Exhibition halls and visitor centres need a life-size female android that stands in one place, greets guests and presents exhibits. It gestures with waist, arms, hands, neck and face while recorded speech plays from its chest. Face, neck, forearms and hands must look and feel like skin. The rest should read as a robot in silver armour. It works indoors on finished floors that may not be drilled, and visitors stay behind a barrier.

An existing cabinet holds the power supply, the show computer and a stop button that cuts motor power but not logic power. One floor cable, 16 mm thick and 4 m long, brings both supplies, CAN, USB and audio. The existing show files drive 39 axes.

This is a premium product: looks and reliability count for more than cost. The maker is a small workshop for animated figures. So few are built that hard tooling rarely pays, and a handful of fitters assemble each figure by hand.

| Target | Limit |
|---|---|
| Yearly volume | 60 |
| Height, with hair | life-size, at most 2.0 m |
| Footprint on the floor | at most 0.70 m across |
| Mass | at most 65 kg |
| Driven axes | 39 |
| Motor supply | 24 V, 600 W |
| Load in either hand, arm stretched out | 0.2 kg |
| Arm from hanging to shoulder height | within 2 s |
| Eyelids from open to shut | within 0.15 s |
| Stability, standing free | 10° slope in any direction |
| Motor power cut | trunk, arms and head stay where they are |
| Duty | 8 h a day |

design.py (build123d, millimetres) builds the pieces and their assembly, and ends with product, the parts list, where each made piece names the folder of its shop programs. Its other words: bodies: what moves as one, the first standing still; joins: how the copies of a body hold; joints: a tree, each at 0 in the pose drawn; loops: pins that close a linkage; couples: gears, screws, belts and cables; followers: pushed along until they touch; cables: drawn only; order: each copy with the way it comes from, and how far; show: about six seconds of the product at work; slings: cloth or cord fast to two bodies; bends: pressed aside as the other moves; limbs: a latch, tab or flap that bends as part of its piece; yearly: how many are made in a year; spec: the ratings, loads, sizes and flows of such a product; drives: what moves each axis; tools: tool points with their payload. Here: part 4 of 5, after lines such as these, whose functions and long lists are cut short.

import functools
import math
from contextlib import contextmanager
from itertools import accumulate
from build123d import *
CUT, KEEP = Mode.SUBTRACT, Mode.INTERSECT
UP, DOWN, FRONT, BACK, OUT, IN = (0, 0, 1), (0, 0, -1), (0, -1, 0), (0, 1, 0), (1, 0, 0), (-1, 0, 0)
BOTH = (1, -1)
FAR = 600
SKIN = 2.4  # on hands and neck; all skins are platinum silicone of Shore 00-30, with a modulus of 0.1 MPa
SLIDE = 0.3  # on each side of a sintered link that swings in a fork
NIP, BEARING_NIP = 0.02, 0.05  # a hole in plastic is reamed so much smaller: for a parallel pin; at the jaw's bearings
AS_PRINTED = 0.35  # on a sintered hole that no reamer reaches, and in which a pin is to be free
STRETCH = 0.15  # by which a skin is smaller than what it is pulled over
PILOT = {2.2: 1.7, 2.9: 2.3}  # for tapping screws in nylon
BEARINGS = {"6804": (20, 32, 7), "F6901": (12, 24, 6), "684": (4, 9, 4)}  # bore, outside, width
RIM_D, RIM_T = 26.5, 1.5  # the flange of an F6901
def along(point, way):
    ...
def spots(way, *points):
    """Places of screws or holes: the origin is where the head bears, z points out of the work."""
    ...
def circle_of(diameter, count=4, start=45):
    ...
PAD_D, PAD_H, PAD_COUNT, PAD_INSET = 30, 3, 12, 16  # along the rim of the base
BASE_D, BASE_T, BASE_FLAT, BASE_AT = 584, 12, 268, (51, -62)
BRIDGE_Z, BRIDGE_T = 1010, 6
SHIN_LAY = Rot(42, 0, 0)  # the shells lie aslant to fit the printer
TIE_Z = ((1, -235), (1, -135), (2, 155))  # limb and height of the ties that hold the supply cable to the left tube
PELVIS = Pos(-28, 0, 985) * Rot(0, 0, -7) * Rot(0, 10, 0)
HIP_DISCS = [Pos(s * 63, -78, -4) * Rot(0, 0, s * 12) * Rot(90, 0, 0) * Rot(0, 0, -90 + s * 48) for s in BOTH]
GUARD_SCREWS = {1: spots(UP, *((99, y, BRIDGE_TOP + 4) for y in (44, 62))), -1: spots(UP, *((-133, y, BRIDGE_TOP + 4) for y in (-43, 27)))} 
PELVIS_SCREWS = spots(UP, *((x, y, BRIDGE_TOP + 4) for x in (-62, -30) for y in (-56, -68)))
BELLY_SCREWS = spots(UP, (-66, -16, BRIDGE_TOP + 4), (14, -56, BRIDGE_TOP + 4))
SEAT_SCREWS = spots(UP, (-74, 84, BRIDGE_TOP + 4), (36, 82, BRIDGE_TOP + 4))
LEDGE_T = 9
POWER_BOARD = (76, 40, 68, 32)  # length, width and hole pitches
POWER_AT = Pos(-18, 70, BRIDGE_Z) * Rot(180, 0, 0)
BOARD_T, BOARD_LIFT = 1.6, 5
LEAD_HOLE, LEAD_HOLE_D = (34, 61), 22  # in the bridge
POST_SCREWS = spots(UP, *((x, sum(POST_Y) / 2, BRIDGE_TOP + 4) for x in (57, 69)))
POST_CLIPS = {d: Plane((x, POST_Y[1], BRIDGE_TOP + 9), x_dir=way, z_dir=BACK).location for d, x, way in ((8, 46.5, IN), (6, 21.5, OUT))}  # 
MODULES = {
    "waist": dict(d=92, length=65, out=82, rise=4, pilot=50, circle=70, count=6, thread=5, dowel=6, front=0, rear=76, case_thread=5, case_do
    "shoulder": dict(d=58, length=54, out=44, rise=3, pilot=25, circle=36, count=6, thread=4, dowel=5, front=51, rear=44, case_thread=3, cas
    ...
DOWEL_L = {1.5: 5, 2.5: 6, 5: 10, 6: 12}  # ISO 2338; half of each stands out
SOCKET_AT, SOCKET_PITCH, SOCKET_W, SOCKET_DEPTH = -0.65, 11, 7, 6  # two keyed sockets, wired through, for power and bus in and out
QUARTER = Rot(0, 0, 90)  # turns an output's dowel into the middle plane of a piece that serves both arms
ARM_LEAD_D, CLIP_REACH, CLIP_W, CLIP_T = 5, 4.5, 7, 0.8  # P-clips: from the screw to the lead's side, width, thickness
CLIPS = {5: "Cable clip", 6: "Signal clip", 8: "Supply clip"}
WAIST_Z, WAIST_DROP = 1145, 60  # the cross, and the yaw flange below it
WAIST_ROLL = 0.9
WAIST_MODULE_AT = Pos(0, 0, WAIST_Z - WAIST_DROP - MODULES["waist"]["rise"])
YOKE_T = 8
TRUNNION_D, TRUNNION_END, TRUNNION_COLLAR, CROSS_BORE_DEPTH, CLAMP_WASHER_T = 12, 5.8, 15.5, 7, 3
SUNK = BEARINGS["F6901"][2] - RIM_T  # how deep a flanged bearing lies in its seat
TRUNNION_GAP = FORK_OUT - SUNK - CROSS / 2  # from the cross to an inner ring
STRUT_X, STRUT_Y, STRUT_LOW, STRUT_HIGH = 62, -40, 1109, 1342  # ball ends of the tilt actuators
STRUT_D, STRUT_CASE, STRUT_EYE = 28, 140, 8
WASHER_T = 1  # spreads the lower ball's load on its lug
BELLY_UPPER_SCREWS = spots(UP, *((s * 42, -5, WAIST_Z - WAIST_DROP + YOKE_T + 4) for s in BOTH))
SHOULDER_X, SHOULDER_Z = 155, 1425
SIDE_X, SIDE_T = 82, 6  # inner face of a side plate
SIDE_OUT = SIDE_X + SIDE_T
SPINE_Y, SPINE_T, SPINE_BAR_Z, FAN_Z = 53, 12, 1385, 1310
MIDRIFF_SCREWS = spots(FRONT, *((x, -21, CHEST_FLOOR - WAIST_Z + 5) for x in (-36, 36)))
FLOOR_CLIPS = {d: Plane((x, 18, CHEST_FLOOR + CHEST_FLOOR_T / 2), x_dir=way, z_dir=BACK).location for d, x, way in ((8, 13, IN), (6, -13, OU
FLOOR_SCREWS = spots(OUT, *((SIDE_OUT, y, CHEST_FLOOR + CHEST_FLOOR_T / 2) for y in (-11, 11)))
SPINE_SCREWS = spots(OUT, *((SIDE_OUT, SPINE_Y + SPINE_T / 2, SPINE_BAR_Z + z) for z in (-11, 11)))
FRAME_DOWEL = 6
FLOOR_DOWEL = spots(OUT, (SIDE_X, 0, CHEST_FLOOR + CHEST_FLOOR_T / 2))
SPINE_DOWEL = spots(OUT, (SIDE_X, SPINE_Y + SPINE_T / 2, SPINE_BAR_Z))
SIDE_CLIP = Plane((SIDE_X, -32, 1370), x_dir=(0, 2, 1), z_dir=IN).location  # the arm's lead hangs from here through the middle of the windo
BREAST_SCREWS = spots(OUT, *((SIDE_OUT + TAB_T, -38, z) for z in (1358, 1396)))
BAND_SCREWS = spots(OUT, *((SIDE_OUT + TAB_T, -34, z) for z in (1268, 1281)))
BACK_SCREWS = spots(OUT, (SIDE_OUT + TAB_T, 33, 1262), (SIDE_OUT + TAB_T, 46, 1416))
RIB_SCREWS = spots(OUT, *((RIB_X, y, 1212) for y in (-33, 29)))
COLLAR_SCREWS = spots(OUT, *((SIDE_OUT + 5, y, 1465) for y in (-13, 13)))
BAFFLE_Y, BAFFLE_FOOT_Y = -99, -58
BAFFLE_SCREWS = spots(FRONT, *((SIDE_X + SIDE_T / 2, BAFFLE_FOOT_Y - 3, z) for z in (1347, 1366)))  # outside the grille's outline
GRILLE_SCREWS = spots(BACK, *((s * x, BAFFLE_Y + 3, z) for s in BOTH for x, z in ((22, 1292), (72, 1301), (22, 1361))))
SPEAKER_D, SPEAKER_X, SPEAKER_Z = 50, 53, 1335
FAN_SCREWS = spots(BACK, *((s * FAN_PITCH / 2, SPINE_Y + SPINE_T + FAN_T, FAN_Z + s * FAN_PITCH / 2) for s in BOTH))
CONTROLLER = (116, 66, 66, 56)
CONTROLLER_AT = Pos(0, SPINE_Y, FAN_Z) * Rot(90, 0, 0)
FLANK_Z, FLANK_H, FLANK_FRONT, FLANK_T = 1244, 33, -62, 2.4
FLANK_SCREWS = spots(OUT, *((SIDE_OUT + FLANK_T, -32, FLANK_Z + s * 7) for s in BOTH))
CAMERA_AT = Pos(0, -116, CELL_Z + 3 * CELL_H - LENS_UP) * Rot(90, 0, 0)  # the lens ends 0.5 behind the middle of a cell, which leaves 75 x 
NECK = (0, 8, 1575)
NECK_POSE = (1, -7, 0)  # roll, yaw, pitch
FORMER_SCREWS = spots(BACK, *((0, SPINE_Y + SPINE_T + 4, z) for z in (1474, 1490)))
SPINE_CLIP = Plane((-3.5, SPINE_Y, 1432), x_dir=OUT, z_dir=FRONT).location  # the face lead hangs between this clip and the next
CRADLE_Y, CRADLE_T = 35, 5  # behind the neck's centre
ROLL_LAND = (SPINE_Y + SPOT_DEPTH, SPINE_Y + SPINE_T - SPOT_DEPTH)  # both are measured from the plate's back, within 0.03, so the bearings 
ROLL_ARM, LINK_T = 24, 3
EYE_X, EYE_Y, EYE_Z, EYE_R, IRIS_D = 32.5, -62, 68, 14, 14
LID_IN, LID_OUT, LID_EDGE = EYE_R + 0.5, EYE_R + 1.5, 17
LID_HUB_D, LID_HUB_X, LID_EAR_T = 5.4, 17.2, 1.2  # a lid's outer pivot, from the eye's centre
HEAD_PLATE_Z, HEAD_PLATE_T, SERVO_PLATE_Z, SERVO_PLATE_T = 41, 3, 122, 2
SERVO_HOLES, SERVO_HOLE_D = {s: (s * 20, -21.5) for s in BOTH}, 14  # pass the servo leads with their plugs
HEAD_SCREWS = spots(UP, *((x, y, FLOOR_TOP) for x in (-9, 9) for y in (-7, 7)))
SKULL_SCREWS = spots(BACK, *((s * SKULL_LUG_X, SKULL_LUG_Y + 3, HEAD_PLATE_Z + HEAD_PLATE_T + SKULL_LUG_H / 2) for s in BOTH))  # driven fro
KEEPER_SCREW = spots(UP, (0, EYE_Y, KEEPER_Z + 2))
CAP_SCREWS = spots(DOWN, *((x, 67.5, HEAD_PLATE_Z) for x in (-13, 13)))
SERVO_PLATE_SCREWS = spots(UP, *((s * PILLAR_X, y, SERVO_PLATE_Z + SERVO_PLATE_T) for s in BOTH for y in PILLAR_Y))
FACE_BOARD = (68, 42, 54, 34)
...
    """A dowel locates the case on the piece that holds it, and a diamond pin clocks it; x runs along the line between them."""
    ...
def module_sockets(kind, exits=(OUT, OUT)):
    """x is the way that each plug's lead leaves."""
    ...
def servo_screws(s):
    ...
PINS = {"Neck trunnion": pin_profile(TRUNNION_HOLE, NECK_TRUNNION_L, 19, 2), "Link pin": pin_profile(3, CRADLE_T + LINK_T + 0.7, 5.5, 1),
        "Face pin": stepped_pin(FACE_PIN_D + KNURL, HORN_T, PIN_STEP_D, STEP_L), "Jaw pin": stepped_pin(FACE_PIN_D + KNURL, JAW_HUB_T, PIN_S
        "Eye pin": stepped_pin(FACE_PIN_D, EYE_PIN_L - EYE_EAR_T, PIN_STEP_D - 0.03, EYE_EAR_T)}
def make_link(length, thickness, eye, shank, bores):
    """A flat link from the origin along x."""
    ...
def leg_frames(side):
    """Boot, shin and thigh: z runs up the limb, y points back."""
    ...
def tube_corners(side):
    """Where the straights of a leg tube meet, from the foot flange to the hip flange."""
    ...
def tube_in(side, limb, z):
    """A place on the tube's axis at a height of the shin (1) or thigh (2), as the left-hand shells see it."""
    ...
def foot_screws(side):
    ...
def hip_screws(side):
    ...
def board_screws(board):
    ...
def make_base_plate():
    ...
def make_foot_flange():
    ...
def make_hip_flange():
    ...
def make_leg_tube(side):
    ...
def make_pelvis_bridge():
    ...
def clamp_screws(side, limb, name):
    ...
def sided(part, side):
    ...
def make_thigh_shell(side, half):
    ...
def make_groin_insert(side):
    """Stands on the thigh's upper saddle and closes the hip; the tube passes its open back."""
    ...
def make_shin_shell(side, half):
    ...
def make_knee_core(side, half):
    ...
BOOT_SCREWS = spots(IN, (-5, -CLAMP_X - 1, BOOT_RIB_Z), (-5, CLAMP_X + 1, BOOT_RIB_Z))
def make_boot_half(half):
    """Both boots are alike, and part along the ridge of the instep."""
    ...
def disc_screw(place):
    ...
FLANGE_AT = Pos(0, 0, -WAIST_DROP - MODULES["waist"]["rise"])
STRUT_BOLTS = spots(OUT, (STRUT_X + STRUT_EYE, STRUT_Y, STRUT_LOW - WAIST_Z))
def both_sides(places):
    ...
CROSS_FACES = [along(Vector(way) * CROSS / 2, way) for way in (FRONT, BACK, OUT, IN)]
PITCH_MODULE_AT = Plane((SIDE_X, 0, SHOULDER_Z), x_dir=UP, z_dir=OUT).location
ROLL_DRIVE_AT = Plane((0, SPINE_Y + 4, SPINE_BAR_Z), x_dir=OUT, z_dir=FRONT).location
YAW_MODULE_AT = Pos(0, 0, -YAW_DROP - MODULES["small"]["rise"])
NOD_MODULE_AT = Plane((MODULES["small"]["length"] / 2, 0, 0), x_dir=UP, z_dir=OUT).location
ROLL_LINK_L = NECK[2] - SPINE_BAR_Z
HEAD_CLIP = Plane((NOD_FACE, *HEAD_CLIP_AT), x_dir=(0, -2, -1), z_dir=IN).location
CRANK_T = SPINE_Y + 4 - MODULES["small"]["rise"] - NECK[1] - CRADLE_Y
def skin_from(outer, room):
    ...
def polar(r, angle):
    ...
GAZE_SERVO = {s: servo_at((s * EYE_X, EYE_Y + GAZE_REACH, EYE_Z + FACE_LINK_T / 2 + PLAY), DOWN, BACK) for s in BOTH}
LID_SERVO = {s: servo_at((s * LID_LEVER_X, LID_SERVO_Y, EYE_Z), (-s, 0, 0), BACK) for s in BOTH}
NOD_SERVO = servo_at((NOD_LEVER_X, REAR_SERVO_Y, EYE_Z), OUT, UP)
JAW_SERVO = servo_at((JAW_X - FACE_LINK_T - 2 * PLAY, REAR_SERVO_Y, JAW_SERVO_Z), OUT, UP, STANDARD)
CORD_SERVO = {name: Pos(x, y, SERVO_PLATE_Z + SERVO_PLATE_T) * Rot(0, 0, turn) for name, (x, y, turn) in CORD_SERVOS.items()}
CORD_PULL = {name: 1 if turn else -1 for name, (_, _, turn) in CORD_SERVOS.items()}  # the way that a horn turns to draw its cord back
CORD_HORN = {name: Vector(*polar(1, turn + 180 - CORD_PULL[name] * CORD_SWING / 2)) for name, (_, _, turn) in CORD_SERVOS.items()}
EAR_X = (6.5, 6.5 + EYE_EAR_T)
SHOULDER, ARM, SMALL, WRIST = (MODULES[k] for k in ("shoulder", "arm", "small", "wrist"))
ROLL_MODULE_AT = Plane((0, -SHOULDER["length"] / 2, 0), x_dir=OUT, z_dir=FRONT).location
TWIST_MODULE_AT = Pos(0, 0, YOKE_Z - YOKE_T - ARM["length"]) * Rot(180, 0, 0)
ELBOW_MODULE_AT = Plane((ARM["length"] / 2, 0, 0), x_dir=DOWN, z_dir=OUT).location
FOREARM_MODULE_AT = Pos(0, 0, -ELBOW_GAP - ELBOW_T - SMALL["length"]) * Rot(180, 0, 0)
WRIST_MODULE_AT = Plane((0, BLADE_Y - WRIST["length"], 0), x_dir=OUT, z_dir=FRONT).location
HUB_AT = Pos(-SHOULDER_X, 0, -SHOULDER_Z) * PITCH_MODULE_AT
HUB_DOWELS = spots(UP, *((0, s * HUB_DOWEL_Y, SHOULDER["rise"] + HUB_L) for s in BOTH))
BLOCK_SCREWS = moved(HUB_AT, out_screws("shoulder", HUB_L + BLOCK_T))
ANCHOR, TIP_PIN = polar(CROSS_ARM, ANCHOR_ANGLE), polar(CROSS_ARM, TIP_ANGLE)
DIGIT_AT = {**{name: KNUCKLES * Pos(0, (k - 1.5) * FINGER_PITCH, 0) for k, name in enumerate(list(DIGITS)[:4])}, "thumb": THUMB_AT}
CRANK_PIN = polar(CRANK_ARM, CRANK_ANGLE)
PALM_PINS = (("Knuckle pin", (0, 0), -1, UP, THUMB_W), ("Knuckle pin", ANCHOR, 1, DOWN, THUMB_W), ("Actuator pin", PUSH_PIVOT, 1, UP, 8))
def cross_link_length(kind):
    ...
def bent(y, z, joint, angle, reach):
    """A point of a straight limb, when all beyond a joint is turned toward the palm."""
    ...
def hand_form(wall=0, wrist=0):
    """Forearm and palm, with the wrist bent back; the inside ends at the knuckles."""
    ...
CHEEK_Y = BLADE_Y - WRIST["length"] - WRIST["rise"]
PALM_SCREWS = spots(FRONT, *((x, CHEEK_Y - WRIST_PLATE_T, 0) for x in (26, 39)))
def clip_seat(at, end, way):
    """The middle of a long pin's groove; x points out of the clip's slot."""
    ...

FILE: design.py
@functools.cache
def make_palm(side):
    """A seat for the wrist plate, a bulkhead that the glove grips, and a trough for each finger, whose ribs take the thrust between actuator pin and knuckle pin."""
    if side < 0:
        return right_hand(make_palm(1))
    (x, z), bay, fork, eye = PUSH_PIVOT, PUSHER[2] / 2 + SLIDE, BONE_W / 2 + SLIDE, PUSHER_EYE_W / 2 + SLIDE
    clevis = [(x - CLEVIS_R, BED_Z), (x + CLEVIS_R, BED_Z), (x + CLEVIS_R, z + CLEVIS_R, 2.5), (x - CLEVIS_R, z + CLEVIS_R, 2.5)]
    across_at = lambda place, d, width: [rod(d, (u, -width / 2, v), (u, width / 2, v)).moved(place) for _, (u, v), *_ in PALM_PINS]
    with BuildPart() as palm:
        add(box(BULKHEAD[0], TONGUE_L + 2, CHEEK_Y, CHEEK_Y + 9.5, -5, TONGUE_W / 2))
        add(box(*BULKHEAD, -FAR, FAR, -FAR, FAR) & hand_form(SKIN - STRETCH))
        add(box(BULKHEAD[0], BULKHEAD[0] + 2, -FAR, FAR, -FAR, FAR) & digit_form("Thumb", 0, FINGER_SKIN - STRETCH).moved(THUMB_AT))
        pad("z", BED_Z, BED_Z + 3, [(20, -24), (44, -30), (50, -30), (50, 30), (44, 30), (20, 22)])
        for place, width, ears in ((KNUCKLES, PALM_W, 3 * FINGER_PITCH + CLEVIS_W), (THUMB_AT, THUMB_W, CLEVIS_W)):
            for corners, w, top, r in ((TROUGH, width, 12, 3), (clevis, ears, z + CLEVIS_R + 0.1, 2)):  # rounded where the glove lies over them
                add((prism("y", -w, w, corners) & prism("x", -60, 12, rectangle(-w / 2, w / 2, BED_Z, top, r))).moved(place))
        pad("z", -11, BED_Z + 1, [(20, -25), (44, -31), (48, -26), (48, -14), (20, -14)])
        for place in DIGIT_AT.values():
            add([box(x + CLEVIS_R, BED_FRONT, -bay, bay, BED_TOP, 12).moved(place), box(BED_FRONT, 12, -fork, fork, -12, 12).moved(place), box(x - CLEVIS_R - 0.5, x + CLEVIS_R, -eye, eye, -2, 12).moved(place)], mode=CUT)
        add(box(x - CLEVIS_R - 1, x + CLEVIS_R, 0, bay, -2, 2).moved(DIGIT_AT["middle"]), mode=CUT)  # this finger's lead turns aside for the seat
        add(box(x - 12, x, -eye, eye, -2, z).moved(THUMB_AT), mode=CUT)  # and the thumb's has a slot in the bulkhead
        add(across_at(KNUCKLES, FINGER_PIN + PIN_PLAY, PALM_W), mode=CUT)
        add(across_at(KNUCKLES, FINGER_PIN + AS_PRINTED, FINGER_PITCH), mode=CUT)  # no reamer reaches the middle rib
        add(across_at(THUMB_AT, FINGER_PIN - NIP, THUMB_W), mode=CUT)
        for _, at, end, way, _ in PALM_PINS:
            half = CLEVIS_R + 1 if at == PUSH_PIVOT else 2.5  # the clip's slot runs right across the narrow clevis
            add(box(-E_CLIP[1] / 2 - SLIDE, 8, -half, half, -E_SLOT_W / 2, E_SLOT_W / 2).moved(clip_seat(at, end, way)), mode=CUT)
        add(box(*BULKHEAD, CHEEK_Y - WRIST_PLATE_T - 0.5, CHEEK_Y, -TONGUE_W / 2 - 0.2, TONGUE_W / 2 + 0.2), mode=CUT)
        add(box(BULKHEAD[1], TONGUE_L + 0.5, -40, CHEEK_Y, -TONGUE_W / 2 - 0.2, TONGUE_W / 2 + 0.2) - prism("y", -CLEVIS_W / 2, CLEVIS_W / 2, clevis).moved(THUMB_AT), mode=CUT)
        add(box(x + CLEVIS_R, THUMB_RIB[0], 0, THUMB_W / 2, THUMB_RIB[1], 4).moved(THUMB_AT), mode=CUT)
        holes(PALM_SCREWS, PILOT[2.9], 11)
        pad("x", *BULKHEAD, rectangle(-6, 16, -2, 9, 4), CUT)  # cable way
    return palm.part


def knuckle(kind):
    """The ball of the middle joint, which the glove slides over."""
    return FINGERS[kind][3] - FINGER_SKIN


def make_first_link(kind):
    """From the knuckle along x. The actuator's rod is pinned to its crank; the crossed link's pin passes the arc in its hub, and stops it just past each end of its range."""
    length, r, half = FINGERS[kind][0], knuckle(kind) - BONE_PLAY, BONE_W / 2
    with BuildSketch(Plane.XZ) as arc:
        SlotArc(Edge.make_three_point_arc(*(polar(CROSS_ARM, ANCHOR_ANGLE + k * FINGER_BEND / 2) for k in range(3))), FINGER_PIN + AS_PRINTED)
    with BuildPart() as link:
        pad("y", -half, half, [(0, -4), (8.5, -4), (8.5, 4), (0, 4.5)])
        arm_between("y", -half, half, (0, 0), CRANK_PIN, ROOT_R, CRANK_R)
        add([turned([(0, 8), (r - 0.6, 8), (r, 9), (r, length), (0, length)]).moved(Rot(0, 90, 0)), ball(knuckle(kind), (length, 0, 0), BACK)])
        add([prism("y", -SLIT / 2, SLIT / 2, [(-12, -12), (length, -12), (length, 4.8), (length - 6, 4.8), (9, 2.5), (-2.2, 2.5), (-2.2, 12), (-12, 12)]),
             rod(2 * (knuckle(kind) + SLIDE), (length, -TIP_W / 2 - SLIDE, 0), (length, TIP_W / 2 + SLIDE, 0))], mode=CUT)
        wide, (x, z) = PUSH_ROD_D / 2 + SLIDE, CRANK_PIN
        add(box(-12, x + wide, -wide, wide, -12, z) - rod(2 * (CRANK_R + SLIDE), (x, -half, z), (x, half, z)), mode=CUT)  # the rod swings here
        extrude(arc.sketch, amount=half, both=True, mode=CUT)
        disc("y", -8, 8, FINGER_PIN + PIN_PLAY, mode=CUT)
        disc("y", -8, 8, CROSS_PIN - NIP, CRANK_PIN, mode=CUT)
        disc("y", -12, 12, FINGER_PIN - NIP, (length, 0), mode=CUT)
    return link.part


def make_tip_link(kind):
    """Middle and end links in one"""
    length, r = FINGERS[kind][1] + 4, knuckle(kind)
    with BuildPart() as link:
        add(ball(r, pole=BACK) & box(-12, 12, -TIP_W / 2, TIP_W / 2, -12, 12))
        add(box(0, r + 1, -TIP_W / 2, TIP_W / 2, -3.5, 3.5))
        add(turned([(0, r + 0.3), (TIP_R, r + 0.3), (TIP_R, length - 1), (TIP_R - 1, length), (0, length)]).moved(Rot(0, 90, 0)))
        pad("y", -SLIT / 2, SLIT / 2, rectangle(-12, CROSS_ARM + 2.3, -12, 12), CUT)
        disc("y", -8, 8, FINGER_PIN + PIN_PLAY, mode=CUT)
        disc("y", -8, 8, CROSS_PIN - NIP, TIP_PIN, mode=CUT)
    return link.part


def make_cross_link(kind):
    return make_link(cross_link_length(kind), 1, 4, 2, (FINGER_PIN + PIN_PLAY, CROSS_PIN + PIN_PLAY))


def tip_angle(kind, bend):
    """How far the crossed link curls a fingertip when the knuckle is bent."""
    knuckle = polar(FINGERS[kind][0], -bend)
    gap, reach = math.dist(knuckle, ANCHOR), cross_link_length(kind)
    spread = math.degrees(math.acos((gap ** 2 + CROSS_ARM ** 2 - reach ** 2) / (2 * gap * CROSS_ARM)))
    return (TIP_ANGLE - bend - math.degrees(math.atan2(ANCHOR[1] - knuckle[1], ANCHOR[0] - knuckle[0])) + spread + 180) % 360 - 180


def tip_frame(kind, bend):
    return Rot(0, bend, 0) * Pos(FINGERS[kind][0], 0, 0) * Rot(0, tip_angle(kind, bend), 0)


def digit_form(kind, bend, wall=0):
    length, mid, tip, r = FINGERS[kind]
    end, droop = length + mid + tip, 0.5 if kind == "Thumb" else -3
    rows = [*(THENAR if kind == "Thumb" else ((-16, 1 - r, r - 1, 1 - r, r - 1), (-8, 0.4 - r, r - 0.4, 0.4 - r, r - 0.4), (8, -r, r, -r - 0.3, r))), (length, -r, r, -r, r)]
    if wall:
        rows = [(z, x0 + wall, x1 - wall, y0 + wall, y1 - wall, *n) for z, x0, x1, y0, y1, *n in rows[1:]] + [(length + mid + 4.4, -TIP_R, TIP_R, -TIP_R, TIP_R)]
    else:
        rows += [(length + mid, 1 - r, r - 1, 0.8 - r, r - 1.2), (end - 7, 2 - r, r - 2, droop * 0.7 + 2.3 - r, droop * 0.7 + r - 2.2), (end - 2, 4 - r, r - 4, droop + 4 - r, droop + r - 4),
                 (end, -1.6, 1.6, droop - 1.2, droop + 1.2)]
    curl = lambda x, y, z: (x, *bent(*bent(y, z, length, tip_angle(kind, bend), KNUCKLE_REACH), 0, bend, KNUCKLE_REACH))
    digit = form(tuple(rows), 0, curl, 4, 12).moved(ALONG_X)
    nail = tip_frame(kind, bend) * Pos(mid + tip - 7, 0, droop * 0.7 + r - 3.2) * Rot(0, 8 - 2 * droop, 0)
    return digit if wall else digit - prism("z", 0, 5, rectangle(13 - tip, 12, -4.5, 4.5, 4)).moved(nail)


def glove(side):
    """One skin from the cuff to the fingertips, moulded at ease. It is drawn along the forearm, about the wrist."""
    wrist, solids = ARM_POSE[side][-1], []
    for wall, finger_wall in ((0, 0), (SKIN, FINGER_SKIN)):
        with BuildPart() as body:
            add(hand_form(wall, wrist))
            add([digit_form(kind, bend, finger_wall).moved(Rot(0, -wrist, 0) * DIGIT_AT[digit]) for (digit, kind), bend in zip(DIGITS.items(), FINGER_POSE[side])])
        solids.append(sided(body.part, side))
    return solids


def make_glove(side):
    return skin_from(*glove(side))


# ================================================================ where each copy goes, and in what order
COPIES, BODIES, JOINS, JOINTS, LOOPS, DRIVES, ORDER = {}, {"frame": []}, [], [], [], [], []
FOLLOWERS, BENDS, LIMBS, COUPLES, TOOLS, LINKS, SOCKETS, PLUGS = [], [], [], [], [], {}, {}, {}
BENCH = [ORDER]
HAND_OF = {1: "Left", -1: "Right"}
SCREW_NAMES = {"ISO4762": "Cap screw", "ISO7380": "Button screw", "ISO10642": "Countersunk screw", "TAPPING": "Tapping screw"}
SCREWS = {}


def listed(vector):
    return [round(v, 4) for v in vector]

class Link:
    """A frame on one body. Limbs are drawn for the left side; on the right the frame is mirrored across its base."""

    def __init__(self, body, frame=Location(), side=1, base=Location()):
        self.body, self.frame, self.side, self.base = body, frame, side, base
        LINKS.setdefault(body, self)

    def at(self, local, body=None):
        return Link(body or self.body, self.frame * local, self.side, self.base)

    def mirrored(self, side):
        return Link(self.body, Location(), side, self.base * self.frame)

    def point(self, p=(0, 0, 0)):
        x, y, z = (self.frame * Pos(Vector(p))).position
        return (self.base * Pos(self.side * x, y, z)).position

    def way(self, v):
        return self.point(v) - self.point()

    def copy(self, piece, local=Location(), flip="y"):
        """flip: the axis of the piece that is turned round on the right side."""
        here = self.at(local)
        x, z = (here.way(v) * (self.side if flip == name else 1) for v, name in ((OUT, "x"), (UP, "z")))
        COPIES.setdefault(piece, []).append(Plane(here.point(), x_dir=x, z_dir=z).location)
        name = f"{piece}-{len(COPIES[piece])}"
        BODIES.setdefault(self.body, []).append(name)
        return name

    def step(self, names, *moves):
        """The moves lead from the place outward."""
        path = [self.way(m) for m in moves]
        how = {"path": [listed(m) for m in path]} if len(path) > 1 else {"from": listed(path[0].normalized()), "travel": round(path[0].length, 1)} if path else {}
        BENCH[-1].append({"put": names, **how})

    def fit(self, piece, local=Location(), *moves, flip="y"):
        name = self.copy(piece, local, flip)
        self.step([name], *moves)
        return name

    def fasten(self, spec, places, clear=3):
        """Every screw in a metal thread of the frame or a drive takes medium thread locker."""
        piece = f"{SCREW_NAMES[spec.split()[0]]} {spec.split()[1]}"
        SCREWS[piece], ways = spec, {}
        for place in places:
            ways.setdefault(tuple(listed(Plane(place).z_dir)), []).append(self.copy(piece, place))
        for way, names in ways.items():
            self.step(names, Vector(way) * (screw_size(spec)[1] + clear))

    def hinge(self, name, origin, axis, posed=0, span=None, **more):
        pivot = self.at(Pos(origin))
        JOINTS.append({"name": name, "type": "hinge", "on": self.body, "moves": name, "at": listed(pivot.point()), "axis": listed(pivot.way(axis) * self.side),
                       **({"range": [round(v - posed, 1) for v in span]} if span else {}), **more})
        return pivot.at(Location((0, 0, 0), axis, posed), name)

    def slide(self, name, local, axis, span):
        here = self.at(local, name)
        JOINTS.append({"name": name, "type": "slide", "on": self.body, "moves": name, "at": listed(here.point()), "axis": listed(here.way(axis)), "range": [round(v, 1) for v in span]})
        return here

    def pinned_to(self, other, point, axis, **more):
        LOOPS.append({"between": [self.body, other.body], "at": listed(self.point(point)), "axis": listed(self.way(axis)), **more})

    @contextmanager
    def bench(self, name, *moves):
        """What is built aside, and then put on whole."""
        BENCH.append([])
        yield
        steps = BENCH.pop()
        steps[0] = {"put": steps[0]["put"]}
        ORDER.append({"group": name, "steps": steps})
        self.step(["@" + name], *moves)


def join(kind, piece, *others):
    JOINS.extend([piece, other, kind] for other in others)


def dowels(link, d, places, held_in, diamonds=0):
    """Presses dowels into a piece, to half their length. The last so many are diamond pins, whose lands stand square to the line from the pilot or the round dowel."""
    for place, piece in zip(places, ["Dowel"] * (len(places) - diamonds) + ["Diamond pin"] * diamonds):
        join("press", link.at(place).fit(f"{piece} {d:g}x{DOWEL_L[d]}", Pos(0, 0, -DOWEL_L[d] / 2), (0, 0, DOWEL_L[d] + 1)), held_in)


def module(kind, joint, case_link, place, output_link, output_place, speed, *moves, peak=None, face="rear", exits=(), later=None):
    """Puts in a joint module with its dowels, and plugs it. Its case lies on one link and its output on the other. Gives the case.
    later: the socket that stays empty for now, because its lead comes from another group or would be in a driver's way."""
    m, name = MODULES[kind], f"{kind.capitalize()} module"
    with case_link.bench(f"{joint} module", *moves):
        pair = [case_link.copy(name + " case", place, "x"), output_link.copy(name + " output", output_place)]
        case_link.step(pair)
        dowels(case_link, m["case_dowel"], moved(place, case_dowels(kind, face)), pair[0], diamonds=1)
        dowels(output_link, m["dowel"], moved(output_place, output_dowel(kind)), pair[1], diamonds=1)
    PLUGS[joint] = [case_link.at(place * socket) for socket in module_sockets(kind, exits)]
    for socket in range(len(exits)):
        if socket != later:
            plug_in(joint, socket, pair[0])
    DRIVES.append({"joint": joint, "by": pair, "rated": min(m["rated"], peak or m["rated"]), "peak": peak or m["peak"], "speed": speed, "brake": kind in ("shoulder", "arm")})
    return pair[0]


def plug_in(joint, socket, case):
    join("press", PLUGS[joint][socket].fit("Bus plug", HERE, (0, 0, SOCKET_DEPTH + 0.5)), case)


def cable_clip(link, place, d=ARM_LEAD_D, spec="ISO7380 M3x6"):
    link.at(place).fit(CLIPS[d], HERE, (0, 0, 8))
    link.fasten(spec, [place * Pos(0, 0, 2 * CLIP_T)])


def bearing(name, outer_link, inner_link, local, seat, travel):
    """Presses a ball bearing into its seat, and gives its inner ring."""
    here = outer_link.frame * local
    pair = [outer_link.copy(f"Bearing {name} outer ring", local), inner_link.copy(f"Bearing {name} inner ring", inner_link.frame.inverse() * here)]
    outer_link.at(local).step(pair, (0, 0, travel))
    join("press", pair[0], seat)
    return pair[1]


def mount_board(link, piece, board, place):
    here, screws = link.at(place), board_screws(board)
    here.step([here.copy("Board spacer", Pos(s.position.X, s.position.Y, 0)) for s in screws], (0, 0, 8))
    here.fit(piece, Pos(0, 0, BOARD_LIFT), (0, 0, 10))
    here.fasten("ISO7380 M3x10", screws)
    return here.at(Pos(0, 0, BOARD_LIFT + BOARD_T))


# ---------------------------------------------------------------- stand
ground = Link("frame")
HERE = Location()
base = ground.fit("Base plate")
pads = [ground.copy("Floor pad", Pos(BASE_AT[0] + x, BASE_AT[1] + min(y, BASE_FLAT - PAD_INSET), PAD_H)) for x, y in circle_of(BASE_D - 2 * PAD_INSET, PAD_COUNT, 180 / PAD_COUNT)]
ground.step(pads, (0, 0, -10))
join("glue", base, *pads)
tubes = {}
for side, hand in HAND_OF.items():
    with ground.bench(f"{hand.lower()} leg frame", (0, 0, 30)):
        foot = ground.fit("Foot flange", leg_frames(side)[0])
        tubes[side] = ground.fit(f"{hand} leg tube", HERE, (0, 0, 30))
        join("weld", tubes[side], foot, ground.fit("Hip flange", Pos(tube_corners(side)[-1]), (0, 0, 30)))  # MIG fillet all round
    ground.fasten("ISO10642 M8x20", foot_screws(side))

waist = ground.hinge("waist yaw", (0, 0, WAIST_Z), UP, 0, (-30, 30))
cross = waist.hinge("waist roll", (0, 0, 0), BACK, WAIST_ROLL, (-10, 10))
trunk = cross.hinge("waist pitch", (0, 0, 0), OUT, 0, (-10, 15))
chest = trunk.at(Pos(0, 0, -WAIST_Z))
with ground.bench("pelvis", (0, 0, 30)):
    ground.fit("Pelvis bridge")
    ground.fit("Bridge grommet", Pos(*LEAD_HOLE, BRIDGE_Z), (0, 0, 12))
    module("waist", "waist yaw", ground, WAIST_MODULE_AT, waist, FLANGE_AT, 40, (0, 0, 20), exits=[IN])
    ground.fasten("ISO4762 M5x16", moved(WAIST_MODULE_AT, rear_screws("waist", BRIDGE_T)))
    power_board = mount_board(ground, "Power board", POWER_BOARD, POWER_AT)
    ground.fit("Lead post", HERE, (0, 0, 20))
    ground.fasten("ISO7380 M4x10", POST_SCREWS)
    for d, place in POST_CLIPS.items():
        cable_clip(ground, place, d, "TAPPING 2.9x9.5")
ground.fasten("ISO4762 M8x16", hip_screws(1) + hip_screws(-1))
for limb, z in TIE_Z:
    tie = ground.copy("Cable tie", leg_frames(1)[limb] * tube_in(1, limb, z))
    ORDER.append({"put": [tie], "in_place": "tied"})
    join("clamp", tubes[1], tie)

for side, hand in HAND_OF.items():
    boot, shin, thigh = (Link("frame", HERE, side, frame) for frame in leg_frames(side))
    boot = Link("frame", HERE, 1, boot.base)
    join("clamp", tubes[side], boot.fit("Boot half A", HERE, (60, 0, 0)), boot.fit("Boot half B", HERE, (-60, 0, 0)))
    boot.fasten("TAPPING 2.9x13", BOOT_SCREWS)
    for link, limb, name in ((thigh, 2, "knee"), (shin, 1, "shin"), (thigh, 2, "thigh")):
        lay = SHIN_LAY.inverse() if name == "shin" else HERE
        if name == "thigh":
            with ground.bench(f"{hand.lower()} thigh front", link.way(FRONT).cross(Vector(UP)).cross(Vector(DOWN)) * 110):
                front = link.fit(f"{hand} thigh front")
                join("glue", front, link.fit(f"{hand} groin insert", HERE, (0, 0, 1), (0, 170, 0)))
        else:
            front = link.fit(f"{hand} {name} front", lay, (0, -80, 0))
        join("clamp", tubes[side], front, link.fit(f"{hand} {name} rear", lay, (0, 90, 0)))
        link.fasten("TAPPING 2.9x13", clamp_screws(side, limb, name))

with ground.bench("pelvis plate", (0, -90, 0)):
    ground.fit("Pelvis plate")
    for place in HIP_DISCS:
        ground.at(PELVIS * place).fit("Hip disc", HERE, (0, 0, 25))
        ground.fasten("TAPPING 2.9x9.5", [PELVIS * disc_screw(place)])
ground.fasten("ISO7380 M4x10", PELVIS_SCREWS)
ground.fit("Lower abdomen", HERE, (0, 0, 110))
ground.fasten("ISO7380 M4x10", BELLY_SCREWS)
ground.fit("Seat cover", HERE, (0, 70, 0))
ground.fasten("ISO7380 M4x10", SEAT_SCREWS)


# ---------------------------------------------------------------- waist
def clamp_ring(link, place, spec):
    """A thick washer and a screw on a bearing's inner ring."""
    link.at(place).fit("Bearing washer", HERE, (0, 0, 10))
    link.fasten(spec, [place * Pos(0, 0, CLAMP_WASHER_T)])


def cross_pivots(link, fork, faces):
    """Each trunnion slides into the cross. A flat disc on both rings draws the bearing in by the cross's own thread, so no force passes through the balls."""
    for face in faces:
        trunnion = cross.at(face).fit("Trunnion", HERE, (0, 0, 20))
        join("press", bearing("F6901", link, cross, link.frame.inverse() * cross.frame * face * Pos(0, 0, TRUNNION_GAP), fork, 10), trunnion)
        clamp_ring(cross, face * Pos(0, 0, TRUNNION_GAP + BEARINGS["F6901"][2]), "ISO7380 M5x30")


yoke = waist.fit("Waist yoke", HERE, (0, 0, 20))
waist.fasten("ISO4762 M5x16", moved(FLANGE_AT, out_screws("waist", YOKE_T)))
cross.fit("Waist cross", HERE, (0, 0, 40))
cross_pivots(waist, yoke, CROSS_FACES[:2])
waist.fit("Upper abdomen", Pos(0, 0, -WAIST_Z), (0, 0, 90))
waist.fasten("ISO7380 M4x10", moved(Pos(0, 0, -WAIST_Z), BELLY_UPPER_SCREWS))
with trunk.bench("chest yoke", (0, 0, 50)):
    yoke = trunk.fit("Chest yoke")
    trunk.fit("Midriff cover", HERE, (0, -30, 0))
    trunk.fasten("ISO7380 M3x10", MIDRIFF_SCREWS)
cross_pivots(trunk, yoke, CROSS_FACES[2:])

# ---------------------------------------------------------------- chest
neck = chest.hinge("neck roll", NECK, BACK, NECK_POSE[0], (-15, 15))
crank = chest.hinge("roll crank", (0, NECK[1], SPINE_BAR_Z), BACK, NECK_POSE[0])
CRANK_AT = Pos(0, -NECK[1], -SPINE_BAR_Z) * ROLL_DRIVE_AT
shoulders = {}
with chest.bench("chest frame", (0, 0, 30)):
    spine = chest.fit("Spine plate")
    front_ring = bearing("F6901", chest, neck, along((0, ROLL_LAND[0] + SUNK, NECK[2]), FRONT), spine, 10)
    roll_case = module("small", "neck roll", chest, ROLL_DRIVE_AT, crank, CRANK_AT, 60, (0, 30, 0), peak=3, face="front", exits=[OUT, IN], later=1)
    chest.fasten("ISO7380 M3x10", moved(ROLL_DRIVE_AT, front_screws("small", 4)))
    chest.fit("Fan", Plane((0, SPINE_Y + SPINE_T, FAN_Z), x_dir=OUT, z_dir=BACK).location, (0, 20, 0))
    chest.fasten("ISO7380 M3x16", FAN_SCREWS)
    controller = mount_board(chest, "Motion controller", CONTROLLER, CONTROLLER_AT)
    for side, hand in HAND_OF.items():
        half = chest.mirrored(side)
        shoulders[side] = half.hinge(f"{hand.lower()} shoulder pitch", (SHOULDER_X, 0, SHOULDER_Z), IN, ARM_POSE[side][0], (-20, 100))
        dowels(half, FRAME_DOWEL, SPINE_DOWEL, spine)
        with half.bench(f"{hand.lower()} side", (30, 0, 0)):
            chest.fit("Side plate", Pos(0 if side > 0 else -SIDE_X - SIDE_OUT, 0, 0))
            cable_clip(half, SIDE_CLIP)
            module("shoulder", shoulders[side].body, half, PITCH_MODULE_AT, shoulders[side], HUB_AT, 60, (-20, 0, 0), face="front", exits=[DOWN, IN])
            half.fasten("ISO4762 M3x12", moved(PITCH_MODULE_AT, front_screws("shoulder", SIDE_T)))
        half.fasten("ISO7380 M5x16", SPINE_SCREWS)
dowels(chest, FRAME_DOWEL, both_sides(FLOOR_DOWEL), yoke)
chest.fasten("ISO7380 M5x16", both_sides(FLOOR_SCREWS))
for d, place in FLOOR_CLIPS.items():
    cable_clip(chest, place, d)

struts = []
for side, hand in HAND_OF.items():
    half, low, name = chest.mirrored(side), waist.mirrored(side), f"{hand.lower()} strut"
    top, foot = half.point((STRUT_X, STRUT_Y, STRUT_HIGH)), low.point((STRUT_X, STRUT_Y, STRUT_LOW - WAIST_Z))
    up = (top - foot).normalized()
    case = Link(name, Plane(top, x_dir=Vector(BACK).cross(up), z_dir=up).location)
    JOINTS.append({"name": name, "type": "ball", "on": chest.body, "moves": name, "at": listed(top), "axis": listed(up), "range": [-6, 6]})
    ram = case.slide(name + " rod", Pos(0, 0, -(top - foot).length), DOWN, (-25, 25))
    ram.pinned_to(waist, (0, 0, 0), OUT, type="ball")
    struts.append([case.copy("Tilt actuator case"), ram.copy("Tilt actuator rod")])
    balls = [half.copy("Tilt actuator ball", along((STRUT_X, STRUT_Y, STRUT_HIGH), OUT)), low.copy("Tilt actuator ball", along((STRUT_X, STRUT_Y, STRUT_LOW - WAIST_Z), OUT))]
    low.fit("Washer M5", along((STRUT_X - STRUT_EYE - WASHER_T, STRUT_Y, STRUT_LOW - WAIST_Z), OUT), (8, 0, 0), (0, 0, 66))
    low.step(struts[-1] + balls, (0, 0, 66), (0, -70, 0))
    low.fasten("ISO4762 M5x25", STRUT_BOLTS)
    half.fit("Strut spacer", along((STRUT_X + STRUT_EYE, STRUT_Y, STRUT_HIGH), OUT), (0, -30, 0))
    half.fasten("ISO4762 M5x45", spots(OUT, (SIDE_OUT, STRUT_Y, STRUT_HIGH)))
    half.fit("Lock nut M5", along((STRUT_X - STRUT_EYE, STRUT_Y, STRUT_HIGH), IN), (-12, 0, 0))
# Two actuators of 450 N (650 N peak): together for pitch on a 40 arm, against each other for roll on 62, where the controller limits them.
DRIVES += [{"joint": "waist roll", "by": struts[0], "with": "waist pitch", "rated": 30, "peak": 40, "speed": 30, "brake": True},
           {"joint": "waist pitch", "by": struts[1], "with": "waist roll", "rated": 36, "peak": 50, "speed": 30, "brake": True}]
for side, hand in HAND_OF.items():
    ground.fit(f"{hand} hip guard", HERE, (side * 70, 0, 0))
    ground.fasten("ISO7380 M4x10", GUARD_SCREWS[side], LEDGE_T)

# ---------------------------------------------------------------- neck
turn = neck.hinge("neck yaw", (0, 0, 0), UP, NECK_POSE[1], (-50, 50))
head = turn.hinge("neck pitch", (0, 0, 0), OUT, NECK_POSE[2], (-25, 25))
with neck.bench("neck roll", (0, -110, 0)):
    cradle = neck.fit("Neck cradle")
    trunnion = neck.fit("Neck trunnion", along((0, CRADLE_Y, 0), FRONT), (0, -26, 0))
    module("small", "neck yaw", neck, YAW_MODULE_AT, turn, YAW_MODULE_AT, 120, (0, 0, 20), peak=2, exits=[IN, OUT])
    neck.fasten("ISO7380 M3x10", moved(YAW_MODULE_AT, rear_screws("small", 5)))
    link_y, links = CRADLE_Y + CRADLE_T + 0.35, []
    for s, name in ((1, "left roll link"), (-1, "right roll link")):
        links.append(neck.hinge(name, (s * ROLL_ARM, link_y, 0), BACK, -NECK_POSE[0]))
        links[-1].fit("Roll link", Plane((0, 0, 0), x_dir=DOWN, z_dir=BACK).location, (0, 10, 0))
        links[-1].pinned_to(crank, (0, 0, -ROLL_LINK_L), BACK)
        join("press", neck.fit("Link pin", along((s * ROLL_ARM, link_y + LINK_T + 0.35, 0), BACK), (0, 12, 0)), cradle)
    lever = crank.fit("Roll crank", CRANK_AT, (0, -20, 0))
    for s in BOTH:
        join("press", crank.fit("Link pin", along((s * ROLL_ARM, link_y + LINK_T + 0.35, 0), BACK), (0, 12, 0)), lever)
crank.fasten("ISO4762 M3x16", moved(CRANK_AT, out_screws("small", CRANK_T)))
plug_in("neck roll", 1, roll_case)
neck.fit("Bearing spacer", along((0, ROLL_LAND[0] + SUNK - NECK[1], 0), BACK), (0, 15, 0))
join("press", trunnion, cradle, front_ring, bearing("F6901", chest, neck, along((0, ROLL_LAND[1] - SUNK, NECK[2]), BACK), spine, 10))
former = chest.fit("Neck former", HERE, (0, 4, 0), (0, 0, 140))
chest.fasten("ISO7380 M3x10", FORMER_SCREWS)
clamp_ring(neck, along((0, ROLL_LAND[1] + RIM_T - NECK[1], 0), BACK), "ISO7380 M5x12")
turn.fit("Neck yoke", HERE, (0, 0, 20))
turn.fasten("ISO7380 M3x10", moved(YAW_MODULE_AT, out_screws("small", 5)))
nod_case = module("small", "neck pitch", turn, NOD_MODULE_AT, head, NOD_MODULE_AT, 90, (20, 0, 0), exits=[IN], later=0)
turn.fasten("ISO7380 M3x10", moved(NOD_MODULE_AT, rear_screws("small", 5)))
head.fit("Head bracket", HERE, (20, 0, 0))
head.fasten("ISO7380 M3x10", moved(NOD_MODULE_AT, out_screws("small", 5)))
cable_clip(chest, SPINE_CLIP)
cable_clip(head, HEAD_CLIP)
plug_in("neck pitch", 0, nod_case)
neck_cover = chest.fit("Neck skin", HERE, (0, 0, 200))
join("press", neck_cover, former)

# ---------------------------------------------------------------- chest covers
with chest.bench("grille", (0, -50, 0)):
    baffle = chest.fit("Baffle")
    join("glue", baffle, *(chest.fit("Loudspeaker", along((s * SPEAKER_X, BAFFLE_Y, SPEAKER_Z), FRONT), (0, -20, 0)) for s in BOTH))
    join("glue", baffle, chest.fit("Chest camera", CAMERA_AT, (0, -20, 0)))
    chest.fit("Grille", HERE, (0, -30, 0))
    chest.fasten("TAPPING 2.9x13", GRILLE_SCREWS)
chest.fasten("ISO7380 M3x10", both_sides(BAFFLE_SCREWS))
for side in BOTH:
    chest.mirrored(side).fit("Flank cover", Pos(0, 0, FLANK_Z), (40, 0, 0), flip="z")
chest.fasten("ISO7380 M3x6", both_sides(FLANK_SCREWS))
for piece, way, screws, spec in (("Rib trim", -140, RIB_SCREWS, "ISO7380 M4x16"), ("Chest band", -110, BAND_SCREWS, "ISO7380 M4x8"),
                                 ("Breastplate", -110, BREAST_SCREWS, "ISO7380 M4x8"), ("Back cover", 90, BACK_SCREWS, "ISO7380 M4x8")):
    chest.fit(piece, HERE, (0, way, 0))
    chest.fasten(spec, both_sides(screws))
for side, hand in HAND_OF.items():
    chest.mirrored(side).fit(f"{hand} collar plate", HERE, (0, 0, 14), (60, 0, 0))
    chest.mirrored(side).fasten("ISO7380 M3x10", COLLAR_SCREWS)


# ---------------------------------------------------------------- head
def servo(link, joint, place, horn, speed, *moves, s=MICRO, span=None, spec="TAPPING 2.2x8"):
    """Puts in a servo with its horn along a way, and screws it down if a screw is named; the horn is a link of its own."""
    name = "Face servo" if s is MICRO else "Jaw servo"
    top = Plane(place).z_dir
    arm = link.hinge(joint if span else joint + " horn", tuple(place.position), tuple(top), 0, span)
    pair = [link.copy(name + " case", place), arm.copy(name + " output", Plane((0, 0, 0), x_dir=horn, z_dir=top).location)]
    link.step(pair, *moves)
    SOCKETS[joint] = link.at(place * Pos(s["axis"] - s["case"] / 2, 0, -s["down"]) * Rot(180, 0, 0))
    if spec:
        link.fasten(spec, moved(place, servo_screws(s)))
    DRIVES.append({"joint": joint, "by": pair, "rated": round(s["stall"] / 3, 2), "peak": s["stall"], "speed": speed})
    return arm.at(Pos(top * s["top"]))


def linkage(name, piece, horn, lever, lever_pin, top, radius):
    """A flat link from a servo's horn to a lever; radius is the horn's arm. Gives the link, which is pinned to the horn."""
    link = horn.hinge(name, radius, top)
    span = link.frame.inverse() * lever.frame * Pos(lever_pin)
    link.pinned_to(lever, span.position, top)
    reach = span.position - Vector(top) * span.position.dot(Vector(top))
    return link, link.copy(piece, Plane(Vector(top) * PLAY, x_dir=reach, z_dir=top).location)


def face_pin(link, point, way, held_in, piece="Face pin"):
    join("press", link.at(along(point, way) * Pos(0, 0, STEP_L)).fit(piece, HERE, (0, 0, PIN_HEAD_T - PINS[piece][0][1])), held_in)


def horn_screw(horn, point, way):
    """Set with thread locker."""
    horn.at(along(point, way) * Pos(0, 0, STEP_L)).fit("Horn screw", HERE, (0, 0, STEP_L + HORN_T + PIN_HEAD_T))


yz = lambda pair, x=0: Vector(x, *pair)
carrier = head.hinge("eye pitch", (0, EYE_Y, EYE_Z), OUT, 0, (-20, 20))
on_carrier, lashes = carrier.at(Pos(0, -EYE_Y, -EYE_Z)), []
with head.bench("face mechanism", (0, 0, 20)):
    frame = head.fit("Face frame")
    arm = yz(polar(LID_ARM, NOD_ANGLE))
    nod_horn = servo(head, "eye pitch", NOD_SERVO, arm, 300, (18, 0, 0), (0, 30, 0))
    with head.bench("eyes", (0, 0, 50)):
        rocker, pin = carrier.fit("Eye carrier"), arm + Vector(NOD_LEVER_X, 0, 0)
        link, copy = linkage("eye pitch link", "Eye pitch link", nod_horn, carrier, pin, OUT, arm)
        link.step([copy], (0, 0, 20))
        face_pin(carrier, pin, OUT, rocker)
        for side, hand in HAND_OF.items():
            name = f"{hand.lower()} eye yaw"
            eye = carrier.hinge(name, (side * EYE_X, 0, 0), UP, 0, (-30, 30))
            horn = servo(on_carrier, name, GAZE_SERVO[side], (side, 0, 0), 300, (0, 0, -22))
            facing = Rot(0, 0 if side > 0 else 180, 0)
            globe = eye.fit("Eyeball", facing, (0, -20, 0))
            join("glue", eye.fit("Iris", HERE, (0, -10, 0)), globe)
            join("press", eye.fit("Dowel 2x20", Pos(0, 0, -10), (0, 0, -26)), globe)
            link, copy = linkage(name + " link", "Gaze link", horn, eye, (side * GAZE_ARM, 0, 0), DOWN, (side * GAZE_ARM, 0, 0))
            link.step([copy], (0, 25, 0))
            join("press", eye.fit("Dowel 2x20", Pos(side * GAZE_ARM, 0, -10), (0, 0, -26)), globe)
            horn_screw(horn, (side * GAZE_ARM, 0, 0), DOWN)
    horn_screw(nod_horn, arm, OUT)
    for side, hand in HAND_OF.items():
        name, arm, top = f"{hand.lower()} eyelid", yz(polar(LID_ARM, LID_ANGLE)), (-side, 0, 0)
        lid = head.hinge(name, (side * EYE_X, EYE_Y, EYE_Z), OUT, 0, (0, 50))
        pin = arm + Vector(side * (LID_LEVER_X - EYE_X), 0, 0)
        with lid.bench(name, (0, 0, 70)):  # lid, link and servo are joined in the open, and lowered in as one
            shell = Link(name, HERE, side, lid.frame).fit(f"{hand} eyelid")
            lashes.append(lid.fit("Lash strip", Rot(-LID_EDGE, 0, 0), (0, 0, -5)))
            join("glue", lashes[-1], shell)
            horn = servo(head, name, LID_SERVO[side], arm, 500, (0, 20, 0), spec=None)
            link, copy = linkage(name + " link", "Lid link", horn, lid, pin, top, arm)
            link.step([copy], (-side * 10, 0, 0))
            face_pin(lid, pin, top, shell)
            horn_screw(horn, arm, top)
        head.fasten("TAPPING 2.2x8", moved(LID_SERVO[side] * Pos(0, 0, EAR_T) * Rot(180, 0, 0), servo_screws(MICRO)))
        head.fit("Eye pin", along((side * EAR_X[0], EYE_Y, EYE_Z), top), (-side * (EYE_PIN_L + 1), 0, 0), (0, -20, 0))
        face_pin(lid, (side * LID_HUB_X, 0, 0), (side, 0, 0), shell)  # a feeler blade between hub and eye takes the push
    head.fit("Eye pin keeper", HERE, (0, -20, 0))
    head.fasten("TAPPING 2.2x8", KEEPER_SCREW)
    arm = yz(polar(JAW_ARM, JAW_ANGLE))
    jaw_horn = servo(head, "jaw", JAW_SERVO, arm, 150, (32, 0, 0), s=STANDARD, spec="TAPPING 2.9x9.5")
    head.fit("Head plate", HERE, (0, 0, -10))
    head.step([head.copy("Head grommet", Pos(*at, HEAD_PLATE_Z)) for at in SERVO_HOLES.values()], (0, 0, -8))
    face_board = mount_board(head, "Face board", FACE_BOARD, FACE_BOARD_AT)
head.fasten("ISO7380 M3x10", HEAD_SCREWS)
with head.bench("cord servos", (0, 0, 25)):
    head.fit("Servo plate")
    for name, place in CORD_SERVO.items():
        servo(head, name, place, CORD_HORN[name], 300, (0, 0, 20), span=sorted((0, CORD_PULL[name] * CORD_SWING)), spec="ISO4762 M2x5")
head.fasten("TAPPING 2.2x8", SERVO_PLATE_SCREWS)
jaw = head.hinge("jaw", (0, *JAW_AT), OUT, 0, (0, 18))
with head.bench("skull", (0, -53.5, 0), (0, -26, -24), (0, -50, 0)):  # the jaw's link passes under the eye carrier
    bone = jaw.fit("Jaw", Pos(0, -JAW_AT[0], -JAW_AT[1]))
    rings = [bearing("684", jaw, head, along((s * JAW_X, 0, 0), (s, 0, 0)), bone, 8) for s in BOTH]
    link, copy = linkage("jaw link", "Jaw link", jaw_horn, jaw, arm + Vector(JAW_X, 0, 0), OUT, arm)
    link.step([copy], (-8, 0, 0))
    face_pin(jaw, arm + Vector(JAW_X, 0, 0), IN, bone, "Jaw pin")
    skull = head.fit("Skull", HERE, (0, 0, 60))
    for s, ring in zip(BOTH, rings):
        join("press", head.at(along((s * JAW_X, *JAW_AT), (s, 0, 0))).fit("Dowel 4x8", HERE, (0, 0, 14)), ring, skull)
head.fasten("TAPPING 2.2x8", SKULL_SCREWS)
horn_screw(jaw_horn, arm, OUT)
skull_cap = head.fit("Skull cap", HERE, (0, 100, 0))
head.fasten("TAPPING 2.2x8", CAP_SCREWS)
with head.bench("face", (0, -130, 0)):
    face = head.fit("Face skin")
    join("overmould", face, *(head.at(place).fit("Skin anchor", HERE, (0, 0, 6)) for place in ANCHORS.values()))
join("snap", face, skull)  # eleven buttons hold the forehead and the rims of both orbits; brows, lips and cheeks stay free
join("glue", face, neck_cover)
SLINGS = [[neck_cover, chest.body, head.body]]
BENDS += [[face, bone], *([strip, face] for strip in lashes)]
join("glue", head.fit("Wig", HERE, (0, 0, 260)), skull_cap)  # wig tape, which peels off

# ---------------------------------------------------------------- hands and arms
def fit_hand(palm, side, hand):
    """Gives the palm."""
    frame = palm.fit(f"{hand} palm")
    palm.fit("Wrist plate", HERE, (-30, 0, 0), flip="z")
    palm.fasten("TAPPING 2.9x9.5", PALM_SCREWS)
    for (digit, kind), bend in zip(DIGITS.items(), FINGER_POSE[side]):
        name, root, length = f"{hand.lower()} {digit}", palm.at(DIGIT_AT[digit]), FINGERS[kind][0]
        first = root.hinge(name, (0, 0, 0), BACK, bend, (0, FINGER_BEND))
        tip = first.hinge(name + " tip", (length, 0, 0), BACK, tip_angle(kind, bend))
        tie = root.hinge(name + " link", (ANCHOR[0], 0, ANCHOR[1]), BACK)
        end = (tie.frame.inverse() * tip.frame * Pos(TIP_PIN[0], 0, TIP_PIN[1])).position
        tie.pinned_to(tip, end, BACK)
        # The actuator hangs between two pins, so its rod takes no side load.
        reach, opened, closed = (Vector(polar(CRANK_ARM, CRANK_ANGLE - angle)) - Vector(PUSH_PIVOT) for angle in (bend, 0, FINGER_BEND))
        case = root.hinge(name + " actuator", (PUSH_PIVOT[0], 0, PUSH_PIVOT[1]), FRONT, math.degrees(math.atan2(reach.Y, reach.X)))
        ram = case.slide(name + " rod", Pos(reach.length, 0, 0), OUT, (opened.length - reach.length - 0.3, closed.length - reach.length + 0.3))
        ram.pinned_to(first, (0, 0, 0), BACK)
        with root.bench(name, (0, 0, 20)):
            bones = [tip.fit(f"{kind} tip link")]
            tie.fit(f"{kind} cross link", Plane((0, -0.5, 0), x_dir=end, z_dir=BACK).location, end * -0.4)
            join("press", tip.fit("Dowel 1.5x5", along((TIP_PIN[0], -TIP_W / 2, TIP_PIN[1]), BACK), (0, 10, 0)), bones[0])
            bones.append(first.fit(f"{kind} first link", HERE, (-18, 0, 0), (0, 0, 20)))
            join("press", first.fit("Dowel 2x12", along((length, -6, 0), BACK), (0, 17, 0)), bones[1])
            pair = [case.copy("Finger actuator case"), ram.copy("Finger actuator rod")]
            case.step(pair, (-10, 0, 0))
            join("press", first.fit("Dowel 1.5x8", along((CRANK_PIN[0], -4, CRANK_PIN[1]), BACK), (0, 12, 0)), bones[1])
        # The peak is that at the ends of the range. A finger that is pushed harder drives its actuator back as far as its stop.
        DRIVES.append({"joint": name, "by": pair, "rated": 0.1, "peak": round(PUSH_FORCE * CRANK_PIN[1] / 1000, 2), "speed": 120})
    for piece, (x, z), end, way, dowel in PALM_PINS:
        palm.at(KNUCKLES).fit(piece, along((x, 0, z), (0, end, 0)), (0, PALM_W + 4, 0))
        palm.at(clip_seat((x, z), end, way)).fit("E-clip", Pos(0, 0, -E_CLIP[2] / 2), (8, 0, 0))
        join("press", palm.at(THUMB_AT).fit(f"Dowel 2x{dowel}", along((x, -dowel / 2, z), BACK), (0, -THUMB_W - 4, 0)), frame)
    TOOLS.append({"on": frame, "at": listed(palm.point((70, 0, -20))), "payload_kg": 0.2})
    return frame


for side, hand in HAND_OF.items():
    h, pitch = hand.lower(), shoulders[side]
    _, roll_at, twist_at, elbow_at, forearm_at, wrist_at = ARM_POSE[side]
    roll = pitch.hinge(f"{h} shoulder roll", (0, 0, 0), FRONT, roll_at, (0, 70))
    twist = roll.hinge(f"{h} arm twist", (0, 0, -TO_TWIST), UP, twist_at, (-60, 60))
    elbow = twist.hinge(f"{h} elbow", (0, 0, -TO_ELBOW), IN, elbow_at, (0, 110))
    forearm = elbow.hinge(f"{h} forearm twist", (0, 0, -TO_FOREARM), UP, forearm_at, (-85, 85))
    wrist = forearm.hinge(f"{h} wrist", (0, 0, -TO_WRIST), FRONT, wrist_at, (-35, 35))
    with pitch.bench(f"{h} hub", (30, 0, 0)):
        dowels(pitch, SHOULDER["dowel"], [HUB_AT * place * QUARTER for place in HUB_DOWELS], pitch.fit("Shoulder hub", HUB_AT), diamonds=2)
    pitch.fit("Shoulder block", HERE, (20, 0, 0), flip="z")
    pitch.fasten("ISO4762 M4x45", BLOCK_SCREWS)
    cable_clip(pitch, BLOCK_CLIP)
    module("shoulder", roll.body, pitch, ROLL_MODULE_AT, roll, ROLL_MODULE_AT * QUARTER, 60, (0, -4, 0), (40, 0, 0), exits=[DOWN, UP])
    pitch.fasten("ISO10642 M3x12", moved(ROLL_MODULE_AT, rear_screws("shoulder", CHEEK_T)))
    pitch.fit("Cap bracket", HERE, (0, 0, 20))
    pitch.fasten("ISO7380 M3x10", CAP_BRACKET_SCREWS)
    flange = Pos(0, 0, ARM["rise"]) * Rot(180, 0, 0)
    with roll.bench(f"{h} yoke", (0, -80, 0)):
        roll.fit("Shoulder yoke", flip="x")
        twist_case = module("arm", twist.body, roll, TWIST_MODULE_AT, twist, flange * QUARTER, 90, (0, 0, -20), exits=[OUT, IN], later=1)
        roll.fasten("ISO7380 M3x14", moved(TWIST_MODULE_AT, rear_screws("arm", YOKE_T)))
    roll.fasten("ISO10642 M4x12", moved(ROLL_MODULE_AT * QUARTER, out_screws("shoulder", CHEEK_T)))
    with roll.bench(f"{h} stay", (0, 20, 0)):
        stay = roll.fit("Shoulder stay", flip="x")
        join("press", bearing("6804", roll, pitch, along((0, STAY_Y, 0), BACK), stay, 12), f"Shoulder block-{len(COPIES['Shoulder block'])}")
    roll.fasten("ISO7380 M4x16", STAY_SCREWS)
    roll.fit("Shoulder shield", Pos(0, 0 if side > 0 else 2 * SHIELD_Y - SHIELD_T, 0), (0, -10, 0))
    roll.fasten("ISO7380 M3x6", SHIELD_SCREWS)
    plug_in(twist.body, 1, twist_case)
    # The elbow's lead hangs from the twist module. Both covers are slid up over it, and its free end waits below them.
    cover = roll.fit(f"{hand} upper arm cover", HERE, (0, 0, -115))
    roll.fasten("ISO7380 M3x12", UPPER_COVER_SCREWS)
    tube = twist.fit("Arm tube", flange, (0, 0, -20), flip="x")
    twist.fasten("ISO4762 M3x12", moved(flange, out_screws("arm", ARM_TUBE_FLOOR)))
    tie = twist.copy("Arm cable tie", ARM_TIE_AT, "x")
    ORDER.append({"put": [tie], "in_place": "tied"})
    join("clamp", tube, tie)
    twist.fit(f"{hand} lower arm cover", HERE, (0, 0, -130))
    twist.fasten("ISO7380 M3x10", LOWER_COVER_SCREWS)
    above = twist.at(Pos(0, 0, -TO_ELBOW))
    dowels(above, ARM["dowel"], ELBOW_DOWELS, tube, diamonds=1)
    above.fit("Elbow bracket", HERE, (0, 0, -20))
    above.fasten("ISO7380 M3x12", ELBOW_SCREWS)
    flange = Pos(0, 0, SMALL["rise"]) * Rot(180, 0, 0)
    at_wrist = Pos(0, 0, -TO_WRIST) * WRIST_MODULE_AT
    with elbow.bench(f"{h} forearm", (-70, 0, 0)):
        bracket = elbow.fit("Forearm bracket")
        module("small", forearm.body, elbow, FOREARM_MODULE_AT, forearm, flange * QUARTER, 120, (0, 0, -20), peak=1.5, exits=[OUT, UP])
        elbow.fasten("ISO7380 M3x12", moved(FOREARM_MODULE_AT, rear_screws("small", ELBOW_T)))
        elbow_case = module("arm", elbow.body, elbow, ELBOW_MODULE_AT, above, ELBOW_MODULE_AT, 90, (20, 0, 0), exits=[DOWN, UP], later=0)
        elbow.fasten("ISO10642 M3x12", moved(ELBOW_MODULE_AT, rear_screws("arm", ELBOW_CHEEK_T)))
        elbow.fit(f"{hand} cuff", HERE, (0, 0, -130))
        elbow.fasten("ISO7380 M3x12", CUFF_SCREWS)
        blade = forearm.fit("Forearm blade", HERE, (0, 0, -40), flip="x")
        forearm.fasten("ISO7380 M3x10", moved(flange, out_screws("small", BLADE_T)))
        module("wrist", wrist.body, forearm, at_wrist, wrist, WRIST_MODULE_AT * QUARTER, 120, (0, -15, 0))
        forearm.fasten("ISO4762 M2x8", moved(at_wrist, rear_screws("wrist", BLADE_T)))
        SOCKETS[f"{h} hand board"] = mount_board(forearm, "Hand board", HAND_BOARD, HAND_BOARD_AT)
        former = forearm.fit("Forearm former", HERE, (0, 0, -175), flip="x")
        forearm.fasten("ISO7380 M3x6", BLADE_SCREWS)
    above.fasten("ISO7380 M3x10", moved(ELBOW_MODULE_AT, out_screws("arm", 5)))
    plug_in(elbow.body, 0, elbow_case)
    elbow.fit("Elbow guard", HERE, (0, 15, 0), flip="x")
    elbow.fasten("TAPPING 2.9x9.5", ELBOW_GUARD_SCREWS)
    join("glue", elbow.fit("Elbow cover", HERE, (-5, 0, 0)), bracket)  # double-sided tape, which peels off
    palm = wrist.at(Rot(0, 90, 0))
    with wrist.bench(f"{h} hand", (0, -3, 0), (0, 0, -40)):
        frame = fit_hand(palm, side, hand)
    wrist.fasten("ISO4762 M2x6", moved(WRIST_MODULE_AT, out_screws("wrist", WRIST_PLATE_T)))
    # The hand is screwed on and plugged in the open. The glove is rolled on last: its sleeve stays with the forearm, and its fingers bend with their links.
    skin = palm.at(Rot(0, wrist_at, 0)).fit(f"{hand} glove", HERE, (340, 0, 0))
    band = palm.copy("Skin band", Rot(0, wrist_at, 0) * along((-133, 0, 0), OUT))
    ORDER.append({"put": [band], "in_place": "wound"})
    join("press", skin, frame)
    join("tie", band, skin)
    axis = next(joint for joint in JOINTS if joint["name"] == wrist.body)
    LIMBS.append({"name": f"{h} sleeve", "of": skin, "box": [[-200, -60, -60], [0, 60, 60]], "at": axis["at"], "axis": axis["axis"], "range": sorted(-v for v in axis["range"]), "with": [band]})
    COUPLES.append({"follows": f"{h} sleeve", "drive": wrist.body, "ratio": -1, "between": [band, former]})
    BENDS.append([skin, blade])
    hinge_at = (CAP_HINGE[0], 0, CAP_HINGE[1])
    cap = pitch.hinge(f"{h} shoulder cap", hinge_at, FRONT, CAP_POSE[side], (-10, 65))
    shell = cap.fit("Shoulder cap", Pos(-Vector(hinge_at)), (40, 0, 40))
    join("press", cap.fit("Dowel 3x40", along((0, -20, 0), BACK), (0, -60, 0)), shell)
    FOLLOWERS.append({"joint": cap.body, "between": [shell, cover], "toward": -1})


def copies(name, piece):
    return [place * piece for place in COPIES[name]]


if __name__ == "__main__":
    assembly = Compound(children=[
        *copies("Base plate", make_base_plate()),  # Base plate
        *copies("Foot flange", make_foot_flange()),  # Foot flange
        *copies("Hip flange", make_hip_flange()),  # Hip flange
        *copies("Pelvis bridge", make_pelvis_bridge()),  # Pelvis bridge
        *copies("Boot half A", make_boot_half(1)),  # Boot half A
        *copies("Boot half B", make_boot_half(-1)),  # Boot half B
        *copies("Left leg tube", make_leg_tube(1)),  # Left leg tube
        *copies("Left shin front", make_shin_shell(1, -1)),  # Left shin front
        *copies("Left knee front", make_knee_core(1, -1)),  # Left knee front
        *copies("Left thigh front", make_thigh_shell(1, -1)),  # Left thigh front
        *copies("Left shin rear", make_shin_shell(1, 1)),  # Left shin rear
        *copies("Left knee rear", make_knee_core(1, 1)),  # Left knee rear
        *copies("Left thigh rear", make_thigh_shell(1, 1)),  # Left thigh rear
        *copies("Left groin insert", make_groin_insert(1)),  # Left groin insert
